**Hand-over: crop-sprayer frame, after the visit to the rental firm**

The customer hires out crop-spraying drones to farms. They want to buy a folding six-rotor frame, complete with a 10 litre spray tank, landing gear and wiring out to each motor. They fit their own motors, pump, battery and flight controller. They need 2,000 a year. It is a mid-priced product: cheap frames cost them too much in repairs, but farmers won't pay racing prices.

What it must carry and fit:
- Take-off mass 25 kg at most. They ask for 5 kg for the frame with its tank.
- Rotor circle 1,400 mm across. Their motor units clamp on a 35 mm round tube and put the shaft 34 mm beyond its end. Each mounting must stand 125 N of upward thrust.
- Battery: 44.4 V, 4.2 kg, 150 mm wide and 100 mm high, changed many times a day. It gives 70 A at hover and 200 A for some seconds.
- Pump: four M3 screws, 62 x 24 mm apart, and 8 mm hose.

How it is used:
- Folded, without motor units, it must fit within 850 x 850 mm and 600 mm high.
- One person opens it in the field within a minute, in gloves and without tools. Hirers forget things, so no arm's lock may depend on how hard somebody tightened it.
- Crews lift the empty machine, about 14 kg, by two folded arms, so 70 N on each.
- Hirers land hard. Reckon with three times the full weight on the landing gear.
- It lives in sun, dust, pesticide and liquid fertiliser, and is hosed down after each job. The electronics must stay dry, and the tank must drain.
- Arms get broken. The depot wants to change one in half an hour with hand tools and no soldering.

Processes and suppliers are open.

The designer's answer:

**What the rotors and the hirers put in**

At 25 kg each rotor hovers on 25 x 9.81 / 6 = 41 N, so the 125 N proof load is three times hover. The rotor circle puts it 700 mm from the centre. A landing at three times the weight puts 184 N on each of four legs.

**Folding 1.3 m into 850 mm**

With the shaft 34 mm beyond the tube, the tubes end 666 mm from the centre, 1,332 mm across, so the arms must fold. I put the hinges 273 mm out. Folded upright, the arms stand over 800 mm high. Folded downward, the shaft hangs 427 mm under an arm axis that is 418 mm above the ground, so it ends in the soil. They fold sideways, round the hub.

In a flat plane each folded tube would run into the next arm's hinge. So each hinge axis is rolled 9.5° about its arm. Where the folded tube crosses its neighbour it is then 256 mm x sin 9.5° = 42 mm up, which carries the 35 mm tube over that hinge. At 126° of fold the tube is past its highest point, and its own weight holds it on the stop.

**A lock that nobody tightens**

A threaded collar over the joint is simple, but it is only as safe as the last hand on it. I use a hook on the inner half. As the arm opens, a nub on the outer half lifts the hook, and a spring drops it in behind. A thumb on its tail frees it.

At proof the joint sees 125 N x 427 mm = 53 N m. The halves meet face to face, and thrust presses their top edges together, 19 mm above the axis. Pivot and hook share 53 / 0.019 = 2.8 kN. With the pivot 30 mm to one side and the hook 25.5 mm to the other, the hook takes about 1.5 kN. Its neck is 9.7 x 6.4 mm and lies about 8 mm off the line of pull, which gives some 200 MPa. That calls for 7075-T6, which yields near 500.

The hook's wedge is 6°, so with the contact level with its pin it holds itself at a friction above tan 6° = 0.105; contact nearer the tooth's tip needs more. It has 4° of travel in hand for play and wear. That only works if pivot, pin, nub and tooth are placed within 0.05 mm either way.

**Tubes and hub**

The inner tube is 35 x 1.5 mm. At the edge of its root clamp it bends with 125 N x 582 mm = 73 N m, or 57 MPa. The outer tube is 35 x 1 mm and sees 55 MPa where it leaves the hinge. Both are 6061-T6. Carbon tube of the same size would save about 0.5 kg over twelve tubes, but it costs more, and aluminium shows a knock as a dent or a bend.

The arm roots sit between two plates of 7075-T6, 2 and 1.5 mm thick and 46 mm apart. The root moment of 75 N m becomes about 1.6 kN along each plate. One plate would have to take it all in bending. Hatch and battery tray carry little, and are phenolic laminate.

**Battery, tank and legs in one stack**

On top of the 500 mm high canopy, the battery would use up the whole 600 mm. It lies instead on the tank's deck, with 119 mm between tray and hub, and slides in from the stern. Wire loops for the elastic cords stand 160 mm apart.

The tank hangs from clamps on the legs. On landing, the weight of liquid and battery goes straight down the legs without passing through the hub. Steel sleeves in its ears take the screws' preload, which HDPE would creep away from. The floor falls 6° to a sump, and troughs drain the deck.

The legs are 16 x 1.5 mm tube, splayed 20° to a track of 470 mm. At 184 N each, with 121 mm of sideways offset up to the socket, they bend with 22 N m, or 98 MPa.

**Keeping spray out**

The hub has a formed ASA shell below and a canopy above, each on a sponge gasket. A rubber seal closes the shell round each arm, and a bung shuts each inner tube. The hinge is left open, so a hole under the inner tube drains what enters there.

The shell has open windows round the leg sockets, and the lower plate leaves about 1 mm of gap at its edge. A jet from below could reach the board that way. So an edge seal, a 3 mm square cord of sponge, is stuck under the plate's edge, and the shell squeezes its outer side by about 1 mm. A 12 mm break in it at the nose, about 100 mm from the nearest window, drains the hub, which has no other drain.

**Wires through a folding joint**

The harness runs inside the arm and bows round the pivot. Swinging 126° at 30 mm radius takes 2.2 x 30 = 66 mm of length. A loop outside could catch in the crop. So the harness is heat-set as a coil in the outer tube: folding stretches it, and opening lets it draw back. It ends in a socket fixed in the tube's mouth.

At full thrust each arm draws 33 A for some seconds, through a connector that stands 60 A briefly. The battery plug is rated at 150 A, with 300 A peaks, which covers the 200 A bursts. A board in the hub distributes the power.

**Making 2,000 a year**

- **Hinge halves:** milled from extrusions that already carry the rails for lugs, cheeks and nub. A casting would still need every working face machined.
- **Root clamps, leg sockets and tank clamps:** die-cast A380, with draft. Saddle and cap share one casting, as do the handed sockets and the handed clamps.
- **Shell and canopy:** vacuum-formed, because injection tools for such wide parts are dear at 2,000.
- **Tank:** rotomoulded in one piece. That process makes poor threads, so the filler neck and outlet spigot are injection-moulded in HDPE and spin-welded on.
- **Tees, socket holders and caps:** injection-moulded. The caps' thread ridges are low enough to strip off the core.
- **Hub plates:** laser-cut; hatch and tray are routed. Tubes are cut and jig-drilled.

**Building and mending**

The hub is built up from its lower plate: saddles, edge seal, shell, leg sockets and board, then the inner arms, the upper plate, hatch and canopy. The outer arms are hung next, then legs and skids. The finished tank comes last, from below.

To change an arm, the depot takes off canopy and hatch, pulls two plugs, removes one retaining screw, slackens four clamp screws and draws out the whole wired arm. An outer arm alone cannot be changed without soldering, so the spare is a complete arm.

**Against the brief**

- **Frame mass, 5 kg: missed.** I estimate 5.7 kg, to be weighed. With 10 kg of liquid and the battery that makes 19.9 kg. Carbon arm tubes would bring the frame to about 5.2 kg, and another 0.2 kg would have to come off other parts: will the customer pay for them, or take the extra weight?
- **Take-off mass, 25 kg:** met if motors, pump and electronics stay within 5.1 kg. Fertiliser that is denser than water then needs a part fill.
- **Tank, 10 litres:** estimated at 10.3, to be confirmed by filling.
- **Rotor circle and 35 mm seat:** met, 666 + 34 = 700 mm radius.
- **125 N a rotor:** tubes and hook are well inside yield, at 57 of about 240 MPa and 200 of about 500. The drain hole lies on the tension side and may see 150 MPa locally. The whole arm is to be proof-tested.
- **Folded size:** met, about 725 x 745 mm and 500 mm high, where 850 x 850 and 600 are allowed.
- **Battery, pump and hose:** met in fit, with 160 mm for the battery's 150, 119 mm for its 100, M3 inserts 62 x 24 mm apart and a barb for 8 mm hose. The board's heating at 200 A is to be tested.
- **Opening:** no tools and no tightening, met. The minute is to be timed in gloves, with the strap to undo.
- **Lifting by folded arms:** 70 N puts about 1.5 kN on each pivot bush, or 35 MPa, still to be checked against its maker's limit. But the lift also tries to swing the tube outward, and the hand must press it in with about 6 N. It also twists the inner tube in its clamps with 23 N m; their grip is to be tested.
- **Hard landing:** the leg tubes hold at 196 MPa if one skid's two legs share it all, as 6061-T6 yields near 240. All of it on one leg would give 392 MPa and bend it. What one corner really takes, and the thicker tube it may need, have to be worked out. Tees, sockets and the lower plate round them are to be drop-tested.
- **Hosing and draining:** hosing is to be tested, above all with a jet from below into the windows round the leg sockets. Draining is missed: the tank's hollow ears have level floors, which may hold a film of liquid; they must slope toward the tank, with a flat left under each washer. The slope that leaves enough wall at those flats has to be worked out.
- **Sun, dust and chemicals:** not shown. The plastics need UV-stabilised grades. ASA, rubbers, paint and the steel screws in aluminium must be tried in the farms' sprays and fertilisers, and the latch with grit in it.
- **Arm change in half an hour:** no soldering with a complete spare; time to be tested.
- **Price:** not costed. The milled hinges are the first place to look.

Weak spots that stay open: folded tubes clear their neighbours by only a few millimetres, from which the hinges' play has yet to be subtracted, and the coil's return needs a folding test.

Three needs are still missed, and could hurt someone:
- **Hook:** the wedge must be tried wet and greasy, and if it slips, an arm folds in flight. A second sprung catch must block the hook until a thumb frees it. How it can do so, and still let the nub lift the hook as the arm opens, has to be worked out. The model below has neither this catch nor the clips, fuses and sloped ear floors that I ask for, and can't be released without them.
- **Folded arms:** no clip holds them on a rough road, and in a lift one can swing out of the hand. A 3 m webbing strap with a buckle must come in the box, to go round all six for both; it isn't among the model's parts yet. With the motor units on, their shafts fold to 390 mm from the centre, so it needs 6 x 390 mm = 2.34 m, the girth of one motor unit, and an end to pull. But hirers forget things, so a sprung clip must catch each tube as it folds. Its place, where tubes and hinges are only a few millimetres apart, has to be worked out.
- **Motor branches:** they have no fuses, so a crushed harness can burn. Each needs one on the board that carries the 33 A bursts; its rating has to be worked out from the leads, and its breaking capacity from the buyer's battery. The depot must be able to change it without soldering.

design.py (build123d, millimetres) builds the pieces and their assembly, and ends with product, the parts list, where each made piece names the folder of its shop programs. Part 1 of 3:

FILE: design.py
"""Folding six-arm frame of a 10 litre crop-spraying drone, as sold: without motors, pump and flight electronics."""

import functools
import math

from build123d import *


# Screws and the holes for them
M3, M4, M5 = 3, 4, 5
M3_CLEAR = 3.4
CAP_HEADS = {M3: (5.5, 3, 2.5), M4: (7, 4, 3)}  # ISO 4762: across, high, key
BUTTON_HEADS = {M3: (5.7, 1.65, 2), M4: (7.6, 2.2, 2.5)}  # ISO 7380: across, high, key
LOCKNUTS = {M3: (5.5, 2.4, 4), M5: (8, 4.7, 6.2)}
WASHERS = {M3: (3.2, 9, 0.8), M4: (4.3, 16, 1.5), M5: (5.3, 10, 1)}  # ISO 7093, a wide washer and ISO 7089: bore, outside, thick
INSERT_WALL, INSERT_ROOM, M3_INSERT, M4_INSERT = 0.5, 1, 4, 8
DRAFT, CAST_DRAFT, CORE_DRAFT = 1, 2, 0.6
LEAD_IN, TUBE_CHAMFER, EDGE_BREAK = 0.5, 0.4, 0.3

# Arms
ARMS = 6
ARM_STEP = 360 / ARMS
ARM_Z = 418
TUBE_D = 35  # the seat of clamp-on motor units for 35 mm arms
INNER_WALL, OUTER_WALL = 1.5, 1  # under 60 MPa at the proof load
TUBE_START, HINGE_R, OUTER_REACH = 68, 273, 393
PIVOT_Y, HINGE_ROLL, FOLD = 30, 9.5, 126  # the roll lifts each folded tube over its neighbour's hinge

# Hub plates: hexagons with cut corners, as (to the flats that face the arms, to the flats between them)
PLATE_T = 2
LOWER_T, UPPER_T = 2, 1.5
PLATE_GAP = 46
LOWER_PLATE, UPPER_PLATE, PLATE_CORNER = (130, 137), (136, 143), 10
HATCH, HATCH_CORNER, HATCH_PLAY = (72, 73), 50, 0.5
LOWER_Z, UPPER_Z = ARM_Z - PLATE_GAP / 2 - LOWER_T, ARM_Z + PLATE_GAP / 2
HATCH_SLOT, HATCH_SLOT_AT = (22, 11), 36  # leads to the flight controller
RETAINER_ACCESS = 7
STANDOFF_D, STANDOFF_THREAD, STANDOFF_R, STANDOFF_ANGLE = 6, 9, 130, 18  # beside the battery plug
STOP_POST = (TUBE_START - STANDOFF_D / 2, 16)  # the tube's end meets it

# Root clamps
CLAMP_R, CLAMP_L, CLAMP_WALL, CLAMP_GAP = 97, 42, 2.5, 1
CLAMP_SCREWS, CLAMP_BOSS, CLAMP_RIB = (34, 44), 7.6, 3

# Hub shell, seals and canopy
SHELL_T, SHELL_RADIUS, SHELL_DRAFT = 1.9, 6, 3
SPONGE_T, SPONGE_FITTED, RIM_GASKET_W = 2, 1.3, 6  # closed-cell EPDM under the upper plate
EDGE_SEAL, EDGE_DRAIN = 3, 12  # a square cord of the same sponge under the lower plate's edge, and the break in it that drains the hub
SHELL_Z, SHELL_KNEE, SHELL_BEVEL, SHELL_RIM = 381, 13, 20, UPPER_Z - SPONGE_FITTED
SHELL_PLAN = (133, 140)
DIMPLE_D, DIMPLE_SLOPE, DIMPLE_RADIUS = 10, 35, 4
ARM_NOTCH, ARM_NOTCH_CORNER = 40, 10  # open to the rim, and shut by the arm's seal
PORT_UP, PLUG_ANGLE, GROMMET_ANGLE = 22, 270, 210  # the battery plug faces aft, and the pump's lead leaves beside it
GROMMET_HOLE, GROMMET_D, GROMMET_BORE, GROMMET_LIP = 20.5, 25, 13, 2  # M20 size; its bore passes an XT30 plug
SEAL_LIP, SEAL_LIP_T, SEAL_PINCH, SEAL_GRIP, SEAL_STRETCH = 2.5, 1.6, 0.2, 0.3, 0.6
CANOPY_T, CANOPY_BRIM, CANOPY_H = 1.3, 136, 54
# A nearly flat crown runs fore and aft over a round dome, and meets it in two creases. Each is (height, crown radius, shoulder radius, where the shoulder's centre lies)
CANOPY_DOME, CANOPY_CROWN, CANOPY_CAMBER = (CANOPY_H + 4.5, 180, 30, 94), (CANOPY_H, 172, 28, 85), 450
# Stud spacers clamp the upper plate to the standoffs, and stand through the canopy's brim: its screws tighten on them, and the sponge is squeezed a quarter
STUD_SPACER_H, STUD_L, STUD_THREAD, CANOPY_HOLE = 5, 8, 4, 7
CANOPY_GASKET_BORE, CANOPY_GASKET_W, CANOPY_GASKET_T = 243, 5, 5

# Hinge: x along the arm from the pivot, y toward the pivot. Fork and knuckle are milled from extrusions, and meet face to face behind the pivot
FACE_X, FLOOR_T, WAY_D, WAY_MOUTH = -12, 5, 31, 1.5  # each tube stands on a floor, whose bore has a rounded mouth for the harness
FACE_RELIEF, FACE_RELIEF_Y = 0.2, 10  # the knuckle's face is set back on the pivot's side, so that the open stop lies well away from the pivot
PROFILE_R, GUSSET_R, STOCK = 0.6, 8, 0.3
FORK_X, FORK_FLATS, FORK_BORE, FORK_STEP_X, GUSSET_X = -70, 39, 35.15, -42, -38  # an octagonal socket; its bore takes anodised tube up to 0.1 over size
FORK_EAR_XS, FORK_EAR_Z, FORK_EAR_L, FORK_EAR_DROP, FORK_EAR_CHAMFER, FORK_EAR_ROOT, FORK_SLIT_X, FORK_SLIT_Z = (-65.5, -47), -23.5, 9, 28, 2, 4.2, -46, -32
LUG_TOP, LUG_REACH, LUG_NOSE, LUG_CHAMFER, LUG_BACK, NOSE_GAP, SWING_D = 17.5, 9, 7.5, 4.5, -14, 31, 42
PRONG_X, PRONG_Y, PRONG_TOP, PRONG_LIP, PRONG_BACK, PRONG_CHAMFER, SLOT_W = 33, -31, 10.5, (-18, 15), -28, 2, 10
TIE_XS, TIE_Y, TIE_L, TIE_SPACER = (21, 29), -27, 30, (5, 3.2)  # two bolts tie the prongs' ends, between which the knuckle's nub runs in
KNUCKLE_X, KNUCKLE_D, KNUCKLE_BORE = 36, 38.4, 35.35  # its bore takes drawn tube up to 0.25 over size, and leaves a glue line
CHEEK_TOP, CHEEK_T, CHEEK_FOOT_X, CHEEK_WAIST, PAD_Y, KNUCKLE_FLAT = 11.5, 6, 29, (8, 33), 21.5, 19.5
HORN_L, HORN_TIP = 15.5, 3  # the cheeks' horns lie on the fork's flank as the folded stop
NUB_X, NUB_Y, NUB_W, NUB_RAMP, NUB_ROOT_R, NUB_TIP_R = -4, -27.5, 9.6, 1.4, 3.2, 1
FORK_BOLT_X, KNUCKLE_BOLT_X, BOLT_HOLE = -60, 22, 3.2  # each screw ends in its tube's wall, against pull-out and twist
PIVOT_D, PIVOT_BORE, PIVOT_HEAD, PIVOT_THREAD = 6, 6.03, (10, 4.5, 3), 9.5  # a shoulder screw, plain through both lugs
BUSH_D, BUSH_L, BUSH_FLANGE, BUSH_FLANGE_T, BUSH_GRIP, BUSH_PLAY = 8, 7, 12, 1, 0.06, 0.05
WAVE_WASHER, WAVE_FREE, WAVE_GAP = (11, 6.4), 1.3, 0.7  # a light wave spring presses on each bush with 40 N, and brakes the loose arm
LUG_GAP = 2 * (CHEEK_TOP + BUSH_FLANGE_T + WAVE_GAP)
# Latch: the nub lifts the hook as the arm opens, and the hook falls in behind it. Its wedge locks itself, and has travel in hand to take up the play.
HOOK_AT, HOOK_T, HOOK_WEDGE, HOOK_RESERVE, HOOK_LIFT = (-22, -25.5), 9.7, 6, 4, 20
HOOK_HUB, HOOK_TOE, HOOK_THROAT, HOOK_BACK, HOOK_THROAT_R, HOOK_EDGE_R = 5, 7, -3.6, -10, 2.2, 0.6
HOOK_TOOTH, HOOK_LAND, HOOK_NOSE, HOOK_TAIL, HOOK_CHAMFER = 3.3, 2, (30, -4.5), -28, 3
HOOK_PIN_D, HOOK_PIN_L, HOOK_PIN_GRIP, HOOK_BORE = 4, 20, 0.02, 4.1
LATCH_BAND = 0.05  # plus or minus, on the places of pivot, pin, nub and tooth, which set how deep the hook falls in
SPRING_X, SPRING_D, SPRING_WIRE, SPRING_COILS, SPRING_FREE, SPRING_SEAT_D, SPRING_SEATS = -12, 7, 0.7, 4.5, 15, 8, (0.7, 1.5)  # 6 N at rest, 15 N lifted

# Distribution board and connectors
BOARD_FLATS, BOARD_CORNER, BOARD_T, BOARD_HOLE = 46, 6, 2, 3.2
BOARD_SCREW_R, BOARD_SCREW_ANGLES = 46, (30, 150, 210, 330)
SPACER_L, SPACER_AF = 15, 5.5
BOARD_Z = LOWER_Z + LOWER_T + SPACER_L
XT60_W, XT60_H, XT60_BODY, XT60_NOSE, XT60_WALL, XT60_PITCH, XT60_KEY = 15.5, 8.2, 9, 8, 1, 7.2, 2.4  # AMASS XT60
XH_W, XH_D, XH_H, XH_WALL, XH_PLUG_H, XH_R = 7.4, 5.8, 7, 0.8, 8, 25  # JST XH, two poles
PLUG_GRIP = 0.03
XT60_PINS_R, XT30_PITCH, XT_HOLE, WIRE_HOLE = 38.5, 5, 2.7, 5.5
OUTLET_R, OUTLET_ANGLES = 36.5, (30, 150)
BATTERY_PLUG_D, BATTERY_PLUG_OUT, BATTERY_PLUG_IN = 27, 8, 10
BATTERY_FLANGE, BATTERY_FLANGE_T, BATTERY_SCREWS, BATTERY_POLES, BATTERY_PIN = (42, 31), 5, 35, 14, 7
PLUG_WASHER = (7, 3, 1)  # rubber seals the plug's screws, and takes up the scatter of the formed wall
BATTERY_LEAD, BATTERY_BEND, SIGNAL_LEAD, HARNESS_D = 8, 24, 2.2, 9.5
MOTOR_SOCKET_D, MOTOR_SOCKET_L, MOTOR_SOCKET_KEY = 28, 13, (3, 2.5)  # a round insert of shell size 22
POLES, POLE_R, POLE_D, POLE_PIN = 8, 10.5, 3.8, 2.4  # contacts of size 12
ARM_PLUG_X = OUTER_REACH - MOTOR_SOCKET_L - 1.5  # its face lies just inside the tube's mouth
HOLDER_WALL, HOLDER_PLAY, HOLDER_GLUE = 1.5, 0.3, 0.1
# Opening an arm frees 66 mm of its harness. This is heat-set to a coil of radius 11, which folding stretches to 5, and which draws the slack back in
COIL_X, COIL_R, COIL_PITCH, COIL_TURNS = 25, 5, 90, 3.5
BUNG_L, BUNG_WALL, BUNG_GRIP = 7, 1.8, 0.3  # the retaining screw backs the bung against the harness's pull
DRAIN_R = 195  # a hole under the inner tube lets out what gets in at the open hinge

# Landing gear
LEG_D, LEG_WALL = 16, 1.5
TRACK, LEG_Y, SPLAY = 470, 50, 20
SKID_L, SLEEVE_D, SLEEVE_L, SLEEVE_GRIP = 316, 28, 35, 1
SKID_Z = SLEEVE_D / 2
PLUG_HEAD, PLUG_STEM = 3, 10
LEG_SPAN = (LOWER_Z - SKID_Z) / math.cos(math.radians(SPLAY))  # from the skid's axis to the lower plate
PINCH_D, PINCH_BORE, PINCH_CORE, PINCH_DRAFT, SLIT = 21.5, 16.15, 15.5, 1.6, 1.5  # the bore takes anodised tube up to 0.1 over size
PINCH_EAR_X, PINCH_EAR_D, PINCH_EAR_W = 14, 7.4, 12
SOCKET_L, SOCKET_SEAT, SOCKET_EARS, SOCKET_VENT = 50, 12, (30, 45), 12
SOCKET_FLANGE, SOCKET_FLANGE_T, SOCKET_CORNER, SOCKET_SCREWS, SOCKET_STOCK = (26, 42), 5, 5, (13, 31), 0.4
SLIT_SAW, SLIT_SAW_X = 32, 22
SOCKET_RIB, SOCKET_RIB_DEPTHS = 3, (12, 40)
SOCKET_WINDOW, WINDOW_CORNER, WINDOW_SHIFT = (32, 45), 6, 2
LEG_L = LEG_SPAN - SOCKET_SEAT - LEG_D / 2
TEE_D, TEE_RUN, TEE_RISE, TEE_GAP = 21, 40, 38, 1
TEE_EARS, TEE_EAR_D, TEE_EAR_T, TEE_BOSS, TEE_BOSS_Z = (14.5, 31), 9, 3.8, 8, 10
TANK_CLAMP_Z, TANK_CLAMP_L, TANK_CLAMP_EARS = 194, 32, (-8, 8)
SOCKET_PIN = 21  # a screw enters the leg here and at the tank clamp: they place the tank's posts, and hold against pull-out
TANK_POST_D, TANK_POST_H, TANK_POST_THREAD, TANK_WEB = 8.6, 25, 12, 4
TANK_FOOT_D, TANK_FOOT_T, TANK_FOOT_SLOPE = 16, 2, 20

# Tank. Outlines are half plans through the centres of the edge radii; leans are from the vertical, stern first
TANK_WALL = 2.6
TANK_Z, TANK_TRIM = 175, 6  # the rim's height amidships, and its fall toward the nose
RIM = [(54, -241), (133, -110), (133, 150), (82, 226)]  # as long as 10 litres need, and centred under the rotors
RIM_RADIUS, TOP_RADIUS, LEDGE, TROUGH_RADIUS, ROOT_RADIUS = 6, 10, 3, 5, 1
TOP_LEANS, BOTTOM_LEANS = (24, 22, 20, 10, 8), (60, 56, 51, 20, 20)
DECK_Z, NOSE_Y, NOSE_FALL = 260, 92, 11
FLOOR_Z, FLOOR_FALL = 120, 6
SUMP_Y = 130
NOTCH_X, NOTCH_Z, NOTCH_W, NOTCH_LEAN = 41, 240, 20, 22
NOTCH_YS, NOTCH_RISE = (-215, 32), 2.4  # they run on under the tray, as its drains and as ways for the straps
TUNNEL_Z, TUNNEL_Y, TUNNEL_W, TUNNEL_LEAN, TUNNEL_FALL = 167, -177, 43, 55, 10
EAR_Z, EAR_H, EAR_W, EAR_X, EAR_RADIUS, TANK_SCREW_X = 180, 11, 36, 163, 5.4, 149
EAR_ROOT, PIN_FLARE = 0.6, 1.2  # the melt gathers round the foot of each pin
EAR_PIN, EAR_HOLE, EAR_SLEEVE = 7.8, 8.2, (8, 6)  # a steel sleeve takes the screw's whole preload; its bore is wide, for the scatter of the tank's shrinkage
FLANK_BOSS, FLANK_BOSS_H, FLANK_BOSS_Z = (26, 12), 3.5, 201
# Filler neck and outlet spigot are injection-moulded, for true threads, and spin-welded on two flat stubs
NECK_Y, NECK_STUB_D, NECK_SEAT_Z, NECK_Z, NECK_HOLE, NECK_BORE = 150, 88, 262, 277, 74, 79
SPIGOT_STUB_D, SPIGOT_STUB_H, SPIGOT_STUB_LEAN, SPIGOT_SEAT_Z, SPIGOT_Z, SPIGOT_HOLE, SPIGOT_BORE = 48, 8, 45, 118, 105, 36, 24
FITTING_T, NECK_FLANGE_T, PILOT_L, PILOT_T, PILOT_PLAY = 2, 1.4, 2.4, 1.6, 0.2
# Closure threads, 88 x 4 and 42 x 3: outside diameter, pitch, and where the ridge starts. The caps' ridges are low enough to be stripped off their cores
NECK_D, NECK_PITCH, NECK_THREAD_Z = 88, 4, NECK_Z - 10.5
SPIGOT_D, SPIGOT_PITCH, SPIGOT_THREAD_Z = 42, 3, SPIGOT_Z + 2
THREAD_TURNS, THREAD_FLANK, THREAD_H, THREAD_LAND, THREAD_CROWN, THREAD_OVERLAP, THREAD_PLAY, THREAD_SLACK = 2, 25, 1.2, 0.8, 0.1, 0.65, 0.1, 0.1
PUMP_INSERTS, PUMP_INSERT_UP = (62, 24), 22
CAP_D, CAP_H, CAP_T, CAP_FLUTES, CAP_FLUTE_D, CAP_FLUTE_DEPTH = 108, 18, 2.4, 12, 30, 1.2
CAP_RIBS, CAP_RIB, CAP_RIB_H, CAP_BOSS, CAP_RING = 6, 2, 1.5, 24, 84
VENT_HOLE, VENT_AIR, VENT_AIR_R, VENT_D, VENT_T = 3, 2, 4.5, 14, 1
GASKET_T, GASKET_SQUEEZE = 3, 1  # closed-cell EPDM sponge, which a hand can squeeze on so wide a neck
PAD_T, PAD_SQUEEZE, RING_GRIP = 2, 0.3, 0.6
OUTLET_T, OUTLET_H, OUTLET_RIBS, OUTLET_RIB = 2.2, 12.8, 12, 1.6
BARB_D, BARB_BEAD, BARB_STEP, BARB_LAND, BARB_BORE = 7.8, 9.5, 4.5, 7, 5  # for 8 mm hose: two sharp-backed barbs, and a land for its clamp
BARB_L = 2 * BARB_STEP + BARB_LAND
MESH_D, MESH_SEAT = 29, 29.6  # the pad laps over its edge and seals on the solid ledge outside it
MESH_T, MESH_HOLE, MESH_STEP = 0.5, 2.4, 3.2
TRAY, TRAY_Y, TRAY_CORNER = (194, 160), -55, 12
TRAY_SLOT, TRAY_SLOT_ROWS, TRAY_SLOT_STEP, TRAY_SLOT_X, TRAY_SLOT_ANGLE = (44, 6), 6, 18, 28, 25
STRAP_SLOT, STRAP_SPAN = (26, 5), 136  # over the tank's troughs, for the two 20 mm straps that go fore and aft round the buyer's battery
TRAY_HOLE, TRAY_WASHER = (7, 4.5), (12, 4.3, 1)  # slots that point at the tray's middle, under ISO 7093 washers, for the scatter of the tank's shrinkage
INSERT_FLANGE = (8, 0.8)  # flush with the deck: the tray's screw, at 1 N m, clamps the tray on it, and so doesn't draw the insert out of the HDPE
CORD_D, CORD_YS, ANCHOR_X = 4, (-96, -14), 88  # a battery 160 wide lies flat between the anchors
# An anchor is one wire: a flat hairpin under its screw, a quarter turn, and an upright oval loop
ANCHOR_WIRE, ANCHOR_EYE_R, ANCHOR_LEGS, ANCHOR_LOOP_R, ANCHOR_LOOP_FLAT, ANCHOR_LOOP_END = 2.5, 3.5, (4, 7), 5, 3, 135
CORD_HOOK_WIRE, CORD_HOOK_R, CORD_HOOK_SHANK, CORD_BARREL = 2, 3, 13, (6.5, 9)

UP, DOWN = (Align.CENTER, Align.CENTER, Align.MIN), (Align.CENTER, Align.CENTER, Align.MAX)
FLIP, ALONG_X = Rot(180, 0, 0), (0, 90, 0)
SIDES = (Location(), FLIP)


def tan(degrees):
    return math.tan(math.radians(degrees))


def polar(radius, degrees):
    return radius * math.cos(math.radians(degrees)), radius * math.sin(math.radians(degrees))


def grid(size):
    return [(sx * size[0] / 2, sy * size[1] / 2) for sx in (-1, 1) for sy in (-1, 1)]


def round_hub(*points):
    """Points given beside the first arm, repeated at every arm."""
    return [tuple(Vector(p).rotate(Axis.Z, k * ARM_STEP))[:2] for k in range(ARMS) for p in points]


def leg_x(z):
    return TRACK / 2 - (z - SKID_Z) * tan(SPLAY)


# Hole patterns of the hub
CLAMP_HOLES = [(CLAMP_R + x, y) for x, y in grid(CLAMP_SCREWS)]
STANDOFF_AT = polar(STANDOFF_R, STANDOFF_ANGLE)
SOCKET_PLACES = [Rot(0, 0, turn) * Pos(leg_x(LOWER_Z), y) for turn in (0, 180) for y in (LEG_Y, -LEG_Y)]
SOCKET_HOLES = [tuple((place * Pos(p)).position)[:2] for place in SOCKET_PLACES for p in grid(SOCKET_SCREWS)]
BOARD_HOLES = [polar(BOARD_SCREW_R, a) for a in BOARD_SCREW_ANGLES]

# Frames on the inside of the shell's wall, z outward and x level, from the shell's belly
PLUG_PORT, GROMMET_PORT = (
    Rot(0, 0, angle) * Pos(SHELL_PLAN[1], 0, SHELL_KNEE) * Rot(0, 90 + SHELL_DRAFT, 0) * Pos(-PORT_UP, 0, -SHELL_T) * Rot(0, 0, 90) for angle in (PLUG_ANGLE, GROMMET_ANGLE))
PLUG_SCREWS = [PLUG_PORT * Pos(s * BATTERY_SCREWS / 2, 0, SHELL_T) for s in (-1, 1)]
SEAL_R = SHELL_PLAN[0] + (ARM_Z - SHELL_Z - SHELL_KNEE) * tan(SHELL_DRAFT) - SHELL_T / 2  # where an arm's axis crosses the middle of the wall

# Frames of the arms: at the hub, at the hinge, and of the folded outer part
ROOTS = [Pos(0, 0, ARM_Z) * Rot(0, 0, k * ARM_STEP) for k in range(ARMS)]
FORKS = [root * Pos(HINGE_R, 0, 0) * Rot(HINGE_ROLL, 0, 0) for root in ROOTS]
KNUCKLES = [fork * Pos(0, PIVOT_Y) * Rot(0, 0, FOLD) * Pos(0, -PIVOT_Y) for fork in FORKS]

# Frames of the legs, z up the leg from the skid's axis and x outward
LEGS = [Rot(0, 0, turn) * Pos(TRACK / 2, y, SKID_Z) * Rot(0, -SPLAY, 0) for turn in (0, 180) for y in (LEG_Y, -LEG_Y)]
SKIDS = [leg * Pos(0, -LEG_Y, 0) for leg in LEGS[::2]]
TANK_CLAMP_UP = (TANK_CLAMP_Z - SKID_Z) / math.cos(math.radians(SPLAY))
LEVEL = Rot(0, SPLAY, 0)  # from a leg's frame to an upright one
TANK_POST = LEVEL * Pos(TANK_SCREW_X - leg_x(TANK_CLAMP_Z), 0, EAR_Z - TANK_CLAMP_Z)


# ---------------------------------------------------------------- hub


def hub_outline(flats, corner=0, grow=0):
    """A hexagon with cut corners."""
    with BuildSketch(mode=Mode.PRIVATE) as outline:
        RegularPolygon(flats[0] + grow, ARMS, major_radius=False, rotation=ARM_STEP / 2)
        RegularPolygon(flats[1] + grow, ARMS, major_radius=False, mode=Mode.INTERSECT)
        if corner:
            fillet(outline.vertices(), corner)
    return outline.sketch


def make_lower_plate():
    with BuildPart() as plate:
        with BuildSketch():
            add(hub_outline(LOWER_PLATE, PLATE_CORNER))
            with Locations(round_hub(*CLAMP_HOLES, STANDOFF_AT, STOP_POST) + SOCKET_HOLES + BOARD_HOLES):
                Circle(M3_CLEAR / 2, mode=Mode.SUBTRACT)
        extrude(amount=LOWER_T)
    return plate.part


def make_upper_plate():
    with BuildPart() as plate:
        with BuildSketch():
            add(hub_outline(UPPER_PLATE, PLATE_CORNER))
            add(hub_outline(HATCH, HATCH_CORNER, HATCH_PLAY), mode=Mode.SUBTRACT)
            with Locations(round_hub(*CLAMP_HOLES, STANDOFF_AT)):
                Circle(M3_CLEAR / 2, mode=Mode.SUBTRACT)
            with PolarLocations(CLAMP_R, ARMS):
                Circle(RETAINER_ACCESS / 2, mode=Mode.SUBTRACT)
        extrude(amount=UPPER_T)
        top = plate.faces().sort_by(Axis.Z)[-1]
        chamfer(top.outer_wire().edges() + top.inner_wires().sort_by(SortBy.LENGTH)[-1].edges(), EDGE_BREAK)
    return plate.part


def make_hatch():
    with BuildPart() as hatch:
        with BuildSketch():
            add(hub_outline(HATCH, HATCH_CORNER))
            with Locations(round_hub(STOP_POST)):
                Circle(M3_CLEAR / 2, mode=Mode.SUBTRACT)
            with PolarLocations(HATCH_SLOT_AT, ARMS, ARM_STEP / 2):
                SlotOverall(*HATCH_SLOT, rotation=90, mode=Mode.SUBTRACT)
        extrude(amount=PLATE_T)
    return hatch.part


def make_standoff():
    with BuildPart() as standoff:
        Cylinder(STANDOFF_D / 2, PLATE_GAP, align=UP)
        chamfer(standoff.edges().filter_by(GeomType.CIRCLE), LEAD_IN / 2)
        with Locations(FLIP, Pos(0, 0, PLATE_GAP)):
            Hole(M3 / 2, STANDOFF_THREAD)
    return standoff.part


@functools.cache
def clamp_casting():
    """Half of a root clamp, from the gap up to the plate; saddle and cap are drilled from the same casting."""
    top, shell = PLATE_GAP / 2, TUBE_D / 2 + CLAMP_WALL
    gap = Plane.XY.offset(CLAMP_GAP / 2)
    with BuildPart() as clamp:
        with BuildSketch(Plane.YZ):
            Circle(shell)
        extrude(amount=CLAMP_L / 2, both=True)
        with BuildSketch(gap):
            Rectangle(CLAMP_L, 2 * CLAMP_SCREWS[1])
        extrude(amount=top, taper=CAST_DRAFT, mode=Mode.INTERSECT)
        with BuildSketch(gap):
            Rectangle(CLAMP_SCREWS[0], CLAMP_SCREWS[1] + CLAMP_RIB)
        extrude(amount=CLAMP_WALL, taper=CAST_DRAFT)
        with BuildSketch(gap):
            with GridLocations(CLAMP_SCREWS[0], 0, 2, 1):
                Rectangle(CLAMP_RIB + 1, CLAMP_SCREWS[1])
        extrude(amount=top - CLAMP_GAP, taper=CAST_DRAFT)
        with Locations(gap), Locations(grid(CLAMP_SCREWS) + [(0, 0)]):
            Cone(CLAMP_BOSS / 2, CLAMP_BOSS / 2 - top * tan(CAST_DRAFT), top - CLAMP_GAP / 2, align=UP)
        Cylinder(TUBE_D / 2, 2 * CLAMP_L, rotation=(0, 90, 0), mode=Mode.SUBTRACT)
    return clamp.part


def make_clamp_saddle():
    with BuildPart() as saddle:
        add(clamp_casting())
        with Locations(Plane.XY.offset(PLATE_GAP / 2)), Locations(grid(CLAMP_SCREWS)):
            Hole(M3 / 2)
    return saddle.part


def make_clamp_cap():
    with BuildPart() as cap:
        add(clamp_casting())
        with Locations(Plane.XY.offset(PLATE_GAP / 2)):
            Hole(M3 / 2)
            with Locations(grid(CLAMP_SCREWS)):
                Hole(M3_CLEAR / 2)
    return cap.part


@functools.cache
def shell_body(skin=0):
    """The hub shell as a solid, less a skin; z = 0 is its belly."""
    top = SHELL_RIM - SHELL_Z + 2 * skin
    rows = [(SHELL_RADIUS, -SHELL_BEVEL), (SHELL_KNEE, 0), (SHELL_KNEE + 2 * PLATE_GAP, 2 * PLATE_GAP * tan(SHELL_DRAFT))]
    dimple = LOWER_Z - SHELL_Z - SHELL_T + skin
    with BuildPart() as body:
        loft([Plane.XY.offset(z) * hub_outline(SHELL_PLAN, 0, grow - SHELL_RADIUS) for z, grow in rows], ruled=True)
        offset(amount=SHELL_RADIUS - skin, kind=Kind.ARC)
        split(bisect_by=Plane.XY.offset(top), keep=Keep.BOTTOM)
        with Locations(round_hub(STOP_POST)):
            flat = DIMPLE_D / 2 + skin * tan(45 - DIMPLE_SLOPE / 2)
            Cone(flat + dimple * tan(DIMPLE_SLOPE), flat, dimple, align=UP, mode=Mode.SUBTRACT)
        fillet(body.faces().sort_by(Axis.Z)[0].inner_wires().edges(), DIMPLE_RADIUS - skin)
    return body.part


def shell_windows():
    """Ways through the belly for the leg sockets; they also drain the room under the lower plate."""
    with BuildSketch(mode=Mode.PRIVATE) as windows:
        with Locations([place * Pos(WINDOW_SHIFT, 0) for place in SOCKET_PLACES]):
            RectangleRounded(*SOCKET_WINDOW, WINDOW_CORNER)
    return windows.sketch


def arm_notch(grow=0):
    """The way of an arm through the shell's wall, seen along the arm; it runs out past the rim."""
    with BuildSketch(mode=Mode.PRIVATE) as notch:
        with Locations((0, ARM_NOTCH / 2)):
            RectangleRounded(ARM_NOTCH + 2 * grow, 2 * ARM_NOTCH + 2 * grow, ARM_NOTCH_CORNER + grow)
    return notch.sketch


SHELL_PORTS = [(PLUG_PORT, BATTERY_PLUG_D + LEAD_IN), (GROMMET_PORT, GROMMET_HOLE), *[(place, M3_CLEAR) for place in PLUG_SCREWS]]


def make_hub_shell():
    with BuildPart() as shell:
        add(shell_body())
        add(shell_body(SHELL_T), mode=Mode.SUBTRACT)
        extrude(shell_windows(), amount=SHELL_KNEE, mode=Mode.SUBTRACT)
        with Locations(round_hub(STOP_POST)):
            Hole(M3_CLEAR / 2)
        for root in ROOTS:
            extrude(root * Pos(SEAL_R, 0, -SHELL_Z) * (Plane.YZ * arm_notch()), amount=SHELL_RADIUS, both=True, mode=Mode.SUBTRACT)
        for place, d in SHELL_PORTS:
            with Locations(place):
                Cylinder(d / 2, 2 * SHELL_RADIUS, mode=Mode.SUBTRACT)
    return shell.part


def make_rim_gasket():
    """It lies under the upper plate's edge, on the shell's rim."""
    with BuildPart() as gasket:
        with BuildSketch():
            add(hub_outline(UPPER_PLATE, PLATE_CORNER))
            add(hub_outline(UPPER_PLATE, PLATE_CORNER - RIM_GASKET_W, -RIM_GASKET_W), mode=Mode.SUBTRACT)
        extrude(amount=SPONGE_T)
    return gasket.part


def make_edge_seal():
    """It lies under the lower plate's edge, where the shell's knee squeezes it; its break is at the nose, far from the windows."""
    with BuildPart() as seal:
        with BuildSketch():
            add(hub_outline(LOWER_PLATE, PLATE_CORNER))
            add(hub_outline(LOWER_PLATE, PLATE_CORNER - EDGE_SEAL, -EDGE_SEAL), mode=Mode.SUBTRACT)
            with Locations((0, LOWER_PLATE[1])):
                Rectangle(EDGE_DRAIN, 4 * EDGE_SEAL, mode=Mode.SUBTRACT)
        extrude(amount=EDGE_SEAL)
    return seal.part


def make_canopy_gasket():
    """It lies under the foot of the dome, inside the spacers."""
    return flat_ring(CANOPY_GASKET_BORE + 2 * CANOPY_GASKET_W, CANOPY_GASKET_BORE, CANOPY_GASKET_T)


def make_arm_seal():
    """A grommet that slides down into the shell's notch, and whose flat top carries the rim across it; x is the arm's axis."""
    wall, groove = Plane.YZ.rotated((0, SHELL_DRAFT, 0)), SHELL_T - SEAL_PINCH
    with BuildPart() as seal:
        extrude(wall * arm_notch(SEAL_LIP), amount=groove / 2 + SEAL_LIP_T, both=True)
        fillet(seal.faces().sort_by(Axis.X)[-1].edges(), SEAL_LIP_T / 2)
        extrude(wall * (arm_notch(2 * SEAL_LIP) - arm_notch(SEAL_GRIP)), amount=groove / 2, both=True, mode=Mode.SUBTRACT)
        split(bisect_by=Plane.XY.offset(SHELL_RIM - ARM_Z), keep=Keep.BOTTOM)
        Cylinder((TUBE_D - SEAL_STRETCH) / 2, ARM_NOTCH, rotation=ALONG_X, mode=Mode.SUBTRACT)
    return seal.part


def canopy_arch(height, crown, shoulder, shoulder_x, skin):
    """An arch, less a skin: a wide crown that runs into two tighter shoulders."""
    turn = math.degrees(math.acos(shoulder_x / (crown - shoulder)))
    with BuildSketch(mode=Mode.PRIVATE) as arch:
        with BuildLine():
            side = CenterArc((shoulder_x, height - crown + shoulder_x * tan(turn)), shoulder - skin, 0, turn)
            other = mirror(side, about=Plane.YZ)
            CenterArc((0, height - crown), crown - skin, turn, 180 - 2 * turn)
            Line(side @ 0, other.vertices().sort_by(Axis.Y)[0])
        make_face()
    return arch.sketch


def canopy_body(skin=0):
    """The canopy as a solid on its brim, less a skin."""
    camber, half = Axis((0, 0, CANOPY_H - CANOPY_CAMBER), (0, 1, 0)), math.degrees(CANOPY_BRIM / CANOPY_CAMBER)
    with BuildPart() as body:
        with BuildSketch(Plane.XZ):
            add(canopy_arch(*CANOPY_DOME, skin))
            split(bisect_by=Plane.YZ)
        revolve(axis=Axis.Z)
        revolve((Plane.YZ * canopy_arch(*CANOPY_CROWN, skin)).rotate(camber, -half), camber, 2 * half, mode=Mode.INTERSECT)
        split(bisect_by=Plane.XY.offset(-skin))
        with Locations((0, 0, CANOPY_T - skin)):
            Cylinder(CANOPY_BRIM + skin, CANOPY_T, align=DOWN)
    return body.part


def make_canopy():
    with BuildPart() as canopy:
        add(canopy_body())
        add(canopy_body(CANOPY_T), mode=Mode.SUBTRACT)
        with Locations(round_hub(STANDOFF_AT)):
            Hole(CANOPY_HOLE / 2)
    return canopy.part


def make_board():
    with BuildPart() as board:
        with BuildSketch() as outline:
            RegularPolygon(BOARD_FLATS, ARMS, major_radius=False, rotation=ARM_STEP / 2)
            fillet(outline.vertices(), BOARD_CORNER)
            with Locations(BOARD_HOLES):
                Circle(BOARD_HOLE / 2, mode=Mode.SUBTRACT)
            with GridLocations(BATTERY_POLES, 0, 2, 1):
                Circle(WIRE_HOLE / 2, mode=Mode.SUBTRACT)
            with Locations(round_hub(*[(XT60_PINS_R, s * XT60_PITCH / 2) for s in (1, -1)])):
                Circle(XT_HOLE / 2, mode=Mode.SUBTRACT)
            with Locations([Rot(0, 0, angle) * Pos(OUTLET_R, s * XT30_PITCH / 2) for angle in OUTLET_ANGLES for s in (1, -1)]):
                Circle(XT_HOLE / 2, mode=Mode.SUBTRACT)
        extrude(amount=BOARD_T)
    return board.part


# ---------------------------------------------------------------- arms

FORK_SEAT, KNUCKLE_SEAT, FLANK_Y = FACE_X - FLOOR_T, FACE_X + FLOOR_T, FORK_FLATS / 2
INNER_L, OUTER_L = HINGE_R + FORK_SEAT - TUBE_START, OUTER_REACH - KNUCKLE_SEAT
FLANKS = (Rot(-90, 0, 0), Rot(90, 0, 0))  # z out of an arm's sides, where its bending is least: toward the pivot, and toward the latch
FORK_BOLT, KNUCKLE_BOLT = FLANKS[1] * Pos(FORK_BOLT_X, 0, FLANK_Y), FLANKS[0] * Pos(KNUCKLE_BOLT_X, 0, PAD_Y)
SPRING_FOOT = FLANKS[1] * Pos(HOOK_AT[0] + SPRING_X, 0, FLANK_Y - SPRING_SEATS[0])


def make_inner_tube():
    with BuildPart() as tube:
        with BuildSketch(Plane.YZ):
            Circle(TUBE_D / 2)
            Circle(TUBE_D / 2 - INNER_WALL, mode=Mode.SUBTRACT)
        extrude(amount=INNER_L)
        chamfer(tube.edges().filter_by(GeomType.CIRCLE).group_by(SortBy.RADIUS)[-1], TUBE_CHAMFER)
        with Locations((CLAMP_R - TUBE_START, 0, 0)):
            Cylinder(BOLT_HOLE / 2, TUBE_D, align=UP, mode=Mode.SUBTRACT)
        with Locations((DRAIN_R - TUBE_START, 0, 0)):
            Cylinder(BOLT_HOLE / 2, TUBE_D, align=DOWN, mode=Mode.SUBTRACT)
        with Locations(Pos(HINGE_R - TUBE_START, 0, 0) * Rot(HINGE_ROLL, 0, 0) * FORK_BOLT):
            Hole(BOLT_HOLE / 2, TUBE_D / 2)
    return tube.part


def make_outer_tube():
    with BuildPart() as tube:
        with BuildSketch(Plane.YZ):
            Circle(TUBE_D / 2)
            Circle(TUBE_D / 2 - OUTER_WALL, mode=Mode.SUBTRACT)
        extrude(amount=OUTER_L)
        chamfer(tube.edges().filter_by(GeomType.CIRCLE).group_by(SortBy.RADIUS)[-1], TUBE_CHAMFER)
        with Locations(Pos(-KNUCKLE_SEAT, 0, 0) * KNUCKLE_BOLT):
            Hole(BOLT_HOLE / 2, TUBE_D / 2)
    return tube.part


def corners_at(sketch, *points):
    return sketch.vertices().filter_by(lambda corner: any(math.dist(tuple(corner)[:2], point) < 0.01 for point in points))


def tube_seat(bore, floor, mouth):
    """What is bored out of a hinge half along x: the tube's seat with its lead-in, and the rounded mouth of the harness's way."""
    inward, way = math.copysign(1, floor - mouth), WAY_D / 2
    with BuildPart(mode=Mode.PRIVATE) as seat:
        with BuildSketch() as section:
            Polygon(
                (mouth, 0), (mouth, bore / 2 + LEAD_IN), (mouth + inward * LEAD_IN, bore / 2), (floor, bore / 2), (floor, way), (FACE_X, way),
                (FACE_X, way + 2 * WAY_MOUTH), (FACE_X + inward * LEAD_IN, way + 2 * WAY_MOUTH), (FACE_X + inward * LEAD_IN, 0), align=None)
            fillet(corners_at(section, (FACE_X, way)), WAY_MOUTH)
        revolve(axis=Axis.X)
    return seat.part


def fork_octagon():
    return RegularPolygon(FLANK_Y, 8, major_radius=False, rotation=22.5, mode=Mode.PRIVATE)


def fork_section():
    """The fork's extrusion: the socket, with rails for its two lugs, two prongs and ears."""
    (lip_y, lip_z), tip = PRONG_LIP, PIVOT_Y + LUG_REACH + STOCK
    with BuildSketch(mode=Mode.PRIVATE) as section:
        Polygon(
            (tip, LUG_GAP / 2 - STOCK), (tip, LUG_TOP), (0, LUG_TOP), (0, lip_z), (lip_y, lip_z), (lip_y + PRONG_TOP - lip_z, PRONG_TOP), (PRONG_Y, PRONG_TOP),
            (PRONG_Y, SLOT_W / 2 - STOCK), (-FLANK_Y, SLOT_W / 2 - STOCK), (-FLANK_Y, 0), (FLANK_Y, 0), (FLANK_Y, LUG_GAP / 2 - STOCK), align=None)
        mirror(about=Plane.XZ)
        add(fork_octagon())
        Rectangle(PINCH_EAR_W, FORK_EAR_DROP, align=(Align.CENTER, Align.MAX))
        fillet(section.vertices(), PROFILE_R)
        Circle(WAY_D / 2, mode=Mode.SUBTRACT)
    return section.sketch


# The fork from above: the edge of its lugs from the rear forward, and of its prongs
LUG_EDGE = [
    (FORK_STEP_X - GUSSET_R, FLANK_Y), (GUSSET_X, FLANK_Y), (LUG_BACK, PIVOT_Y + LUG_REACH), (LUG_NOSE - LUG_CHAMFER, PIVOT_Y + LUG_REACH),
    (LUG_NOSE, PIVOT_Y + LUG_REACH - LUG_CHAMFER), (LUG_NOSE, NOSE_GAP / 2 + LUG_NOSE), (-LEAD_IN, NOSE_GAP / 2 - LEAD_IN)]
PRONG_ROOT = [(PRONG_BACK + LEAD_IN, PRONG_Y - LEAD_IN), (PRONG_BACK + PRONG_Y + FLANK_Y, -FLANK_Y), (FORK_STEP_X - GUSSET_R, -FLANK_Y)]
PRONG_END = [(PRONG_X + LEAD_IN, PRONG_Y + PRONG_CHAMFER + LEAD_IN), (PRONG_X - PRONG_CHAMFER - LEAD_IN, PRONG_Y - LEAD_IN)]
# And from the side: the edge of its ears from the rear forward
EAR_EDGE = [
    (x + side * (FORK_EAR_L / 2 - inset), z) for x in FORK_EAR_XS for side in (-1, 1)
    for inset, z in [(0, -FLANK_Y), (0, FORK_EAR_CHAMFER - FORK_EAR_DROP), (FORK_EAR_CHAMFER + LEAD_IN, -FORK_EAR_DROP - LEAD_IN)][::-side]] + [(FACE_X + GUSSET_R, -FLANK_Y)]


def make_hinge_fork():
    with BuildPart() as fork:
        extrude(Plane.YZ.offset(FORK_X) * fork_section(), amount=PRONG_X - FORK_X)
        with BuildSketch(Plane.YZ.offset(FORK_X)):
            Rectangle(4 * PIVOT_Y, 2 * LUG_TOP + LEAD_IN)
            add(fork_octagon(), mode=Mode.SUBTRACT)
        extrude(amount=FORK_STEP_X - FORK_X, mode=Mode.SUBTRACT)
        with BuildSketch(Plane.YZ.offset(FACE_X)):
            Circle(SWING_D / 2)
            split(bisect_by=Plane.YZ, keep=Keep.BOTTOM)
            Rectangle(NOSE_GAP, 3 * FORK_EAR_DROP)
            Rectangle(2 * PIVOT_Y, LUG_GAP, align=(Align.MIN, Align.CENTER))
        extrude(amount=PRONG_X - FACE_X, mode=Mode.SUBTRACT)
        with BuildSketch() as plan:
            Polygon(*PRONG_ROOT[1::-1], *PRONG_END[::-1], (PRONG_X + LEAD_IN, 0), *LUG_EDGE[:0:-1], (FORK_X, FLANK_Y), (FORK_X, -FLANK_Y), align=None)
            fillet(corners_at(plan, LUG_EDGE[1], PRONG_ROOT[1]), GUSSET_R)
        extrude(amount=2 * FORK_EAR_DROP, both=True, mode=Mode.INTERSECT)
        with BuildSketch(Plane.XZ) as side:
            Polygon(*EAR_EDGE[1:], (FACE_X + GUSSET_R, -2 * FORK_EAR_DROP), (FORK_X, -2 * FORK_EAR_DROP), align=None)
            fillet(corners_at(side, *[p for p in EAR_EDGE[1:-1] if p[1] == -FLANK_Y]), FORK_EAR_ROOT)
        extrude(amount=PINCH_EAR_W, both=True, mode=Mode.SUBTRACT)
        add(tube_seat(FORK_BORE, FORK_SEAT, FORK_X), mode=Mode.SUBTRACT)
        with BuildSketch(Plane.XZ):
            SlotCenterPoint((FORK_X, FORK_SLIT_Z), (FORK_SLIT_X, FORK_SLIT_Z), SLIT_SAW)
        extrude(amount=SLIT / 2, both=True, mode=Mode.SUBTRACT)
        with Locations(Plane.XZ), Locations([(x, FORK_EAR_Z) for x in FORK_EAR_XS]):
            Cylinder(M3_CLEAR / 2, PINCH_EAR_W, align=UP, mode=Mode.SUBTRACT)
            Cylinder(M3 / 2, PINCH_EAR_W, align=DOWN, mode=Mode.SUBTRACT)
        with Locations((0, PIVOT_Y, LUG_TOP)):
            Hole(PIVOT_BORE / 2)
        with Locations(HOOK_AT):
            Hole((HOOK_PIN_D - HOOK_PIN_GRIP) / 2)
        with Locations([(x, TIE_Y) for x in TIE_XS]):
            Hole(M3_CLEAR / 2)
        with Locations(FORK_BOLT):
            Hole(M3 / 2, FLOOR_T)
            Box(3 * (PRONG_X - FORK_X), SLOT_W, -PRONG_Y, align=UP, mode=Mode.SUBTRACT)
        with Locations(SPRING_FOOT):
            Cylinder(SPRING_SEAT_D / 2, FLOOR_T, align=UP, mode=Mode.SUBTRACT)
    return fork.part


# The knuckle from above: the edge of its cheeks from the tail forward, and of its nub from the front back. The horn's face is the fork's flank, as the folded knuckle sees it
HORN = [tuple((Pos(0, PIVOT_Y) * Rot(0, 0, -FOLD) * Pos(x, y - PIVOT_Y)).position)[:2] for x, y in ((0, FLANK_Y), (-HORN_L, FLANK_Y), (-HORN_L, FLANK_Y + HORN_TIP))]
CHEEK_EDGE = [(FACE_X, FLANK_Y), *HORN, CHEEK_WAIST, (CHEEK_FOOT_X, KNUCKLE_FLAT), (KNUCKLE_X, KNUCKLE_FLAT)]
NUB_EDGE = [(KNUCKLE_X, -KNUCKLE_FLAT), *[(NUB_X + (y - HOOK_AT[1]) * tan(HOOK_WEDGE), y) for y in (-KNUCKLE_FLAT, NUB_Y)], (FACE_X, NUB_Y + NUB_RAMP)]


def knuckle_section():
    """The knuckle's extrusion: the sleeve, with rails for its two cheeks and its nub."""
    with BuildSketch(mode=Mode.PRIVATE) as section:
        Circle(KNUCKLE_D / 2)
        Rectangle(math.ceil(HORN[1][1] + STOCK), 2 * CHEEK_TOP, align=(Align.MIN, Align.CENTER))
        Rectangle(STOCK - NUB_Y, NUB_W, align=(Align.MAX, Align.CENTER))
        with Locations((PAD_Y, 0)):
            Rectangle(PIVOT_Y, 2 * (CHEEK_TOP - CHEEK_T), align=(Align.MIN, Align.CENTER), mode=Mode.SUBTRACT)
        fillet(section.vertices(), PROFILE_R)
        Circle(WAY_D / 2, mode=Mode.SUBTRACT)
    return section.sketch


def knuckle_plan():
    with BuildSketch(mode=Mode.PRIVATE) as plan:
        Polygon(*NUB_EDGE[::-1], *CHEEK_EDGE[::-1], align=None)
        fillet(corners_at(plan, CHEEK_WAIST, CHEEK_EDGE[-2]), GUSSET_R)
        fillet(corners_at(plan, NUB_EDGE[1]), NUB_ROOT_R)
        fillet(corners_at(plan, NUB_EDGE[2]), NUB_TIP_R)
    return plan.sketch


def make_hinge_knuckle():
    with BuildPart() as knuckle:
        extrude(Plane.YZ.offset(FACE_X) * knuckle_section(), amount=KNUCKLE_X - FACE_X)
        extrude(knuckle_plan(), amount=KNUCKLE_D, both=True, mode=Mode.INTERSECT)
        add(tube_seat(KNUCKLE_BORE, KNUCKLE_SEAT, KNUCKLE_X), mode=Mode.SUBTRACT)
        with Locations((FACE_X, FACE_RELIEF_Y)):
            Box(FACE_RELIEF, PIVOT_Y, KNUCKLE_D, align=(Align.MIN, Align.MIN, Align.CENTER), mode=Mode.SUBTRACT)
        with Locations((0, PIVOT_Y)), Locations([side * Pos(0, 0, CHEEK_TOP) for side in SIDES]):
            CounterSinkHole(BUSH_D / 2, BUSH_D / 2 + TUBE_CHAMFER, counter_sink_angle=90)
        with Locations(KNUCKLE_BOLT):
            Hole(M3 / 2, FLOOR_T)
    return knuckle.part


# The hook at rest, about its pin: its toe lies on the fork's flank, and its tail does when it is lifted
HOOK_FLOOR, HOOK_TILT = -FLANK_Y - HOOK_AT[1], HOOK_WEDGE - HOOK_RESERVE
HOOK_FACE = (NUB_X - HOOK_AT[0]) * math.cos(math.radians(HOOK_WEDGE)) / math.cos(math.radians(HOOK_TILT))
HOOK_UNDER = HOOK_FLOOR / math.cos(math.radians(HOOK_LIFT)) + HOOK_TAIL * tan(HOOK_LIFT)
HOOK_BITE = [(HOOK_FACE + y * tan(HOOK_TILT), y) for y in (HOOK_THROAT, HOOK_TOOTH)]
SPRING_HEAD = Pos(SPRING_X, HOOK_UNDER - SPRING_SEATS[1]) * FLANKS[0]
SPRING_L = HOOK_FLOOR - HOOK_UNDER + sum(SPRING_SEATS)


def hook_outline(stock=0):
    """Thumb tail, hub, toe, throat, tooth and ramp; stock is left on the tooth's face."""
    throat, tooth = [(x - stock, y) for x, y in HOOK_BITE]
    hollows = [(-HOOK_HUB, HOOK_UNDER), (HOOK_TOE, HOOK_THROAT), throat]
    with BuildSketch(mode=Mode.PRIVATE) as outline:
        Polygon(
            (HOOK_TAIL, HOOK_UNDER), (HOOK_TAIL, HOOK_BACK + HOOK_CHAMFER), (HOOK_TAIL + HOOK_CHAMFER, HOOK_BACK), (HOOK_NOSE[0] - 2 * HOOK_CHAMFER, HOOK_BACK), HOOK_NOSE,
            (HOOK_FACE + HOOK_LAND, HOOK_TOOTH), tooth, *hollows[:0:-1], (HOOK_TOE, HOOK_FLOOR), (HOOK_HUB / 2, HOOK_FLOOR), (-HOOK_HUB / 2, HOOK_HUB - LEAD_IN), (-HOOK_HUB, HOOK_HUB / 3), hollows[0], align=None)
        fillet(corners_at(outline, *hollows), HOOK_THROAT_R)
        fillet(corners_at(outline, HOOK_NOSE, (HOOK_FACE + HOOK_LAND, HOOK_TOOTH)), HOOK_EDGE_R)
    return outline.sketch


def make_latch_hook():
    with BuildPart() as hook:
        extrude(hook_outline(), amount=HOOK_T / 2, both=True)
        with Locations((0, 0, HOOK_T / 2)):
            CounterSinkHole(HOOK_BORE / 2, HOOK_BORE / 2 + TUBE_CHAMFER, counter_sink_angle=90)
        with Locations(SPRING_HEAD):
            Cylinder((SPRING_D + LEAD_IN) / 2, HOOK_HUB, align=UP, mode=Mode.SUBTRACT)
    return hook.part


def make_latch_spring():
    return flat_ring(SPRING_D, SPRING_D - 2 * SPRING_WIRE, SPRING_L)


def make_lead_bung():
    """A rubber cup that shuts the inner tube at its root, and grips the arm's harness."""
    rim = TUBE_D / 2 - INNER_WALL + SEAL_GRIP
    with BuildPart() as bung:
        with BuildSketch(Plane.XZ):
            grip, wall = HARNESS_D / 2 - BUNG_GRIP, BUNG_WALL
            Polygon(
                (grip, 0), (rim, 0), (rim, BUNG_L - 1), (rim - 1, BUNG_L), (rim - wall, BUNG_L), (rim - wall - LEAD_IN, wall),
                (grip + wall + LEAD_IN, wall), (grip + wall, BUNG_L), (grip, BUNG_L), align=None)
        revolve(axis=Axis.Z)
    return bung.part

def make_socket_holder():
    """A cup that is glued into the outer tube's mouth, shuts it, and holds the motor's socket against plugging and against the coil. x = 0 is the ledge that the socket stands on."""
    back = Plane.YZ.offset(-HOLDER_WALL)
    with BuildPart() as holder:
        with BuildSketch(back):
            Circle((TUBE_D - HOLDER_PLAY) / 2 - OUTER_WALL)
        extrude(amount=HOLDER_WALL + MOTOR_SOCKET_L, taper=CORE_DRAFT)
        with BuildSketch(Plane.YZ):
            Circle(MOTOR_SOCKET_D / 2 + HOLDER_GLUE)
        extrude(amount=MOTOR_SOCKET_L, taper=-CORE_DRAFT, mode=Mode.SUBTRACT)
        with Locations(back):
            Hole(MOTOR_SOCKET_D / 2 - HOLDER_WALL)
    return holder.part


# ---------------------------------------------------------------- landing gear


def leg_tube(length, align):
    with BuildPart() as tube:
        Cylinder(LEG_D / 2, length, align=align)
        chamfer(tube.edges().filter_by(GeomType.CIRCLE), TUBE_CHAMFER)
        Hole(LEG_D / 2 - LEG_WALL)
    return tube.part


LEG_PINS = (LEG_SPAN - SOCKET_PIN, TANK_CLAMP_UP)
LEG_HOLES = [Pos(0, 0, z - LEG_D / 2) * FLANKS[0] for z in LEG_PINS]


def make_leg():
    with BuildPart() as leg:
        add(leg_tube(LEG_L, UP))
        with Locations(LEG_HOLES):
            Hole(BOLT_HOLE / 2)
    return leg.part


def make_skid():
    with BuildPart() as skid:
        add(leg_tube(SKID_L, Align.CENTER))
        with Locations([Pos(0, 0, z) * Rot(*ALONG_X) for z in (-LEG_Y, LEG_Y)]):
            Hole(BOLT_HOLE / 2)
    return skid.part


def make_skid_sleeve():
    with BuildPart() as sleeve:
        Cylinder(SLEEVE_D / 2, SLEEVE_L, align=UP)
        Hole((LEG_D - SLEEVE_GRIP) / 2)
    return sleeve.part


def pinch_ears(heights):
    """Ears across the slit of a leg clamp; z is the leg's axis."""
    with BuildPart(mode=Mode.PRIVATE) as ears:
        with BuildSketch(Plane.XZ):
            with Locations([(PINCH_EAR_X / 2 + PINCH_EAR_D / 4, z) for z in heights]):
                SlotOverall(PINCH_EAR_X + PINCH_EAR_D / 2, PINCH_EAR_D)
        extrude(amount=PINCH_EAR_W / 2, both=True, taper=CAST_DRAFT)
    return ears.part


def pinch_holes(heights, pin):
    """Clear on the head's side of the slit, tapped on the other; and the thread of the screw that enters the leg."""
    with BuildPart(mode=Mode.PRIVATE) as holes:
        with Locations(Plane.XZ), Locations([(PINCH_EAR_X, z) for z in heights]):
            Cylinder(M3_CLEAR / 2, PINCH_EAR_W, align=UP)
            Cylinder(M3 / 2, PINCH_EAR_W, align=DOWN)
        with Locations(Plane.XZ), Locations((0, pin)):
            Cylinder(M3 / 2, PINCH_D, align=UP)
    return holes.part


SOCKET_EAR_ZS = [-z for z in SOCKET_EARS]


@functools.cache
def socket_casting():
    """z is the leg's axis, from the lower plate; the flange has draft along y, and stock on its face."""
    depth, ridge = SOCKET_L - SOCKET_SEAT, SOCKET_FLANGE[1] / 2 * tan(PINCH_DRAFT)
    with BuildPart() as flange:
        with BuildSketch(Plane.XZ):
            with Locations((0, SOCKET_STOCK + ridge)):
                Rectangle(SOCKET_FLANGE[0], SOCKET_FLANGE_T + SOCKET_STOCK + 2 * ridge, align=(Align.CENTER, Align.MAX))
        extrude(amount=SOCKET_FLANGE[1] / 2, both=True, taper=PINCH_DRAFT)
        fillet(flange.edges().filter_by(Axis.Z).filter_by(lambda edge: abs(edge.center().Y) > 1), SOCKET_CORNER)
    with BuildPart() as socket:
        with Locations((0, 0, SOCKET_SEAT)):
            Cylinder(PINCH_D / 2, SOCKET_L + SOCKET_SEAT, align=DOWN)
        split(bisect_by=Plane(LEVEL), keep=Keep.BOTTOM)
        add(LEVEL * flange.part)
        add(pinch_ears(SOCKET_EAR_ZS))
        with BuildSketch(Plane(LEVEL * Rot(90, 0, 0))):
            edge, (knee, foot) = LEAD_IN - SOCKET_FLANGE[0] / 2, SOCKET_RIB_DEPTHS
            Polygon((0, -SOCKET_FLANGE_T / 2), (edge, -SOCKET_FLANGE_T / 2), (edge, -knee), (foot * tan(SPLAY) - PINCH_D / 2, -foot), align=None)
        extrude(amount=SOCKET_RIB / 2, both=True)
        with Locations((0, 0, -SOCKET_SEAT)):
            Cone(PINCH_CORE / 2, PINCH_CORE / 2 - depth * tan(PINCH_DRAFT), depth, align=DOWN, mode=Mode.SUBTRACT)
            Cone(SOCKET_VENT / 2, SOCKET_VENT / 2 - 2 * SOCKET_SEAT * tan(2 * PINCH_DRAFT), 2 * SOCKET_SEAT, align=UP, mode=Mode.SUBTRACT)
    return socket.part


SLIT_END = -SOCKET_SEAT - math.sqrt((SLIT_SAW / 2) ** 2 - (SLIT_SAW_X - PINCH_BORE / 2) ** 2) + LEAD_IN  # the saw stops when it has slit the bore past the seat


def make_leg_socket():
    with BuildPart() as socket:
        add(socket_casting())
        split(bisect_by=Plane(LEVEL), keep=Keep.BOTTOM)
        with Locations((0, 0, -SOCKET_SEAT)):
            Cylinder(PINCH_BORE / 2, SOCKET_L, align=DOWN, mode=Mode.SUBTRACT)
        with BuildSketch(Plane.XZ):
            SlotCenterPoint((SLIT_SAW_X, SLIT_END - SOCKET_L / 2), (SLIT_SAW_X, SLIT_END), SLIT_SAW)
        extrude(amount=SLIT / 2, both=True, mode=Mode.SUBTRACT)
        add(pinch_holes(SOCKET_EAR_ZS, -SOCKET_PIN), mode=Mode.SUBTRACT)
        with Locations(LEVEL), Locations(grid(SOCKET_SCREWS)):
            Hole(M3 / 2, SOCKET_FLANGE_T + LEAD_IN)
    return socket.part


def make_mirrored_leg_socket():
    """The same casting, machined from its other side, so that the screws of both legs face away from each other."""
    return mirror(make_leg_socket(), Plane.XZ)


@functools.cache
def tank_clamp_casting():
    """z is the leg's axis; the post stands upright, with a wide foot for the tank's ear and its sleeve, which has stock on its face."""
    reach = leg_x(TANK_CLAMP_Z) - TANK_SCREW_X
    with BuildPart() as clamp:
        Cylinder(PINCH_D / 2, TANK_CLAMP_L)
        add(pinch_ears(TANK_CLAMP_EARS))
        with Locations(TANK_POST):
            Cylinder(TANK_POST_D / 2, TANK_POST_H, align=UP)
        fillet(clamp.edges(Select.LAST).filter_by(GeomType.CIRCLE).sort_by(Axis.Z)[-1], TANK_WEB / 2)
        with BuildSketch(Plane(TANK_POST * Rot(90, 0, 0))):
            rim = TANK_FOOT_D / 2
            Polygon((0, -SOCKET_STOCK - rim * tan(CAST_DRAFT)), (rim, -SOCKET_STOCK), (rim, TANK_FOOT_T), (0, TANK_FOOT_T + rim * tan(TANK_FOOT_SLOPE)), align=None)
        revolve(axis=Axis(Plane(TANK_POST).origin, Plane(TANK_POST).z_dir))
        with BuildSketch(Plane(TANK_POST * Rot(90, 0, 0))):
            Polygon((0, 0), (reach - TANK_WEB, TANK_WEB / 2), (reach - PINCH_D / 2, TANK_POST_H - TANK_WEB / 2), (0, TANK_POST_H - TANK_WEB / 2), align=None)
        extrude(amount=TANK_WEB / 2, both=True)
        with Locations(*SIDES):
            Cone(PINCH_CORE / 2 - TANK_CLAMP_L / 2 * tan(2 * PINCH_DRAFT), PINCH_CORE / 2, TANK_CLAMP_L / 2, align=UP, mode=Mode.SUBTRACT)
    return clamp.part


def make_tank_clamp():
    with BuildPart() as clamp:
        add(tank_clamp_casting())
        Hole(PINCH_BORE / 2)
        Box(PINCH_D, SLIT, 2 * TANK_CLAMP_L, align=(Align.MIN, Align.CENTER, Align.CENTER), mode=Mode.SUBTRACT)
        add(pinch_holes(TANK_CLAMP_EARS, 0), mode=Mode.SUBTRACT)
        with Locations(TANK_POST):
            Cylinder(M4 / 2, TANK_POST_THREAD, align=UP, mode=Mode.SUBTRACT)
            Cylinder(TANK_FOOT_D / 2 + 1, TANK_FOOT_T, align=DOWN, mode=Mode.SUBTRACT)
    return clamp.part


def make_mirrored_tank_clamp():
    return mirror(make_tank_clamp(), Plane.XZ)


TEE_HOLES = [(-TEE_EARS[0], TEE_EARS[1]), TEE_EARS]


def make_tee_half():
    """x runs along the skid and y up the leg; two halves pinch both tubes."""
    gap = Plane.XY.offset(TEE_GAP / 2)
    with BuildPart() as tee:
        Cylinder(TEE_D / 2, TEE_RUN, rotation=ALONG_X)
        Cylinder(TEE_D / 2 - 0.2, TEE_RISE, rotation=(-90, 0, 0), align=UP)
        with BuildSketch(gap):
            with Locations((0, TEE_RISE)):
                Rectangle(TEE_RUN, 2 * TEE_RISE, align=(Align.CENTER, Align.MAX))
        extrude(amount=TEE_D, taper=DRAFT, mode=Mode.INTERSECT)
        with BuildSketch(gap) as web:
            with Locations((0, TEE_EARS[1] + TEE_EAR_D / 2)):
                Rectangle(2 * TEE_EARS[0] + TEE_EAR_D, TEE_EARS[1] + TEE_EAR_D / 2, align=(Align.CENTER, Align.MAX))
            fillet(web.vertices().group_by(Axis.Y)[-1], TEE_EAR_D / 2)
        extrude(amount=TEE_EAR_T, taper=DRAFT)
        with Locations(gap):
            Cone(TEE_BOSS / 2 + TEE_D * tan(DRAFT), TEE_BOSS / 2, TEE_BOSS_Z - TEE_GAP / 2, align=UP)
        with Locations((0, 0, TEE_BOSS_Z)):
            Cone(TEE_BOSS / 2, TEE_BOSS / 2 + LEAD_IN, 2 * LEAD_IN, align=UP, mode=Mode.SUBTRACT)
        Cylinder(LEG_D / 2, 2 * TEE_RUN, rotation=ALONG_X, mode=Mode.SUBTRACT)
        Cylinder(LEG_D / 2, 2 * TEE_RISE, rotation=(-90, 0, 0), align=UP, mode=Mode.SUBTRACT)
        with Locations(TEE_HOLES + [(0, 0)]):
            Hole(M3_CLEAR / 2)
    return tee.part
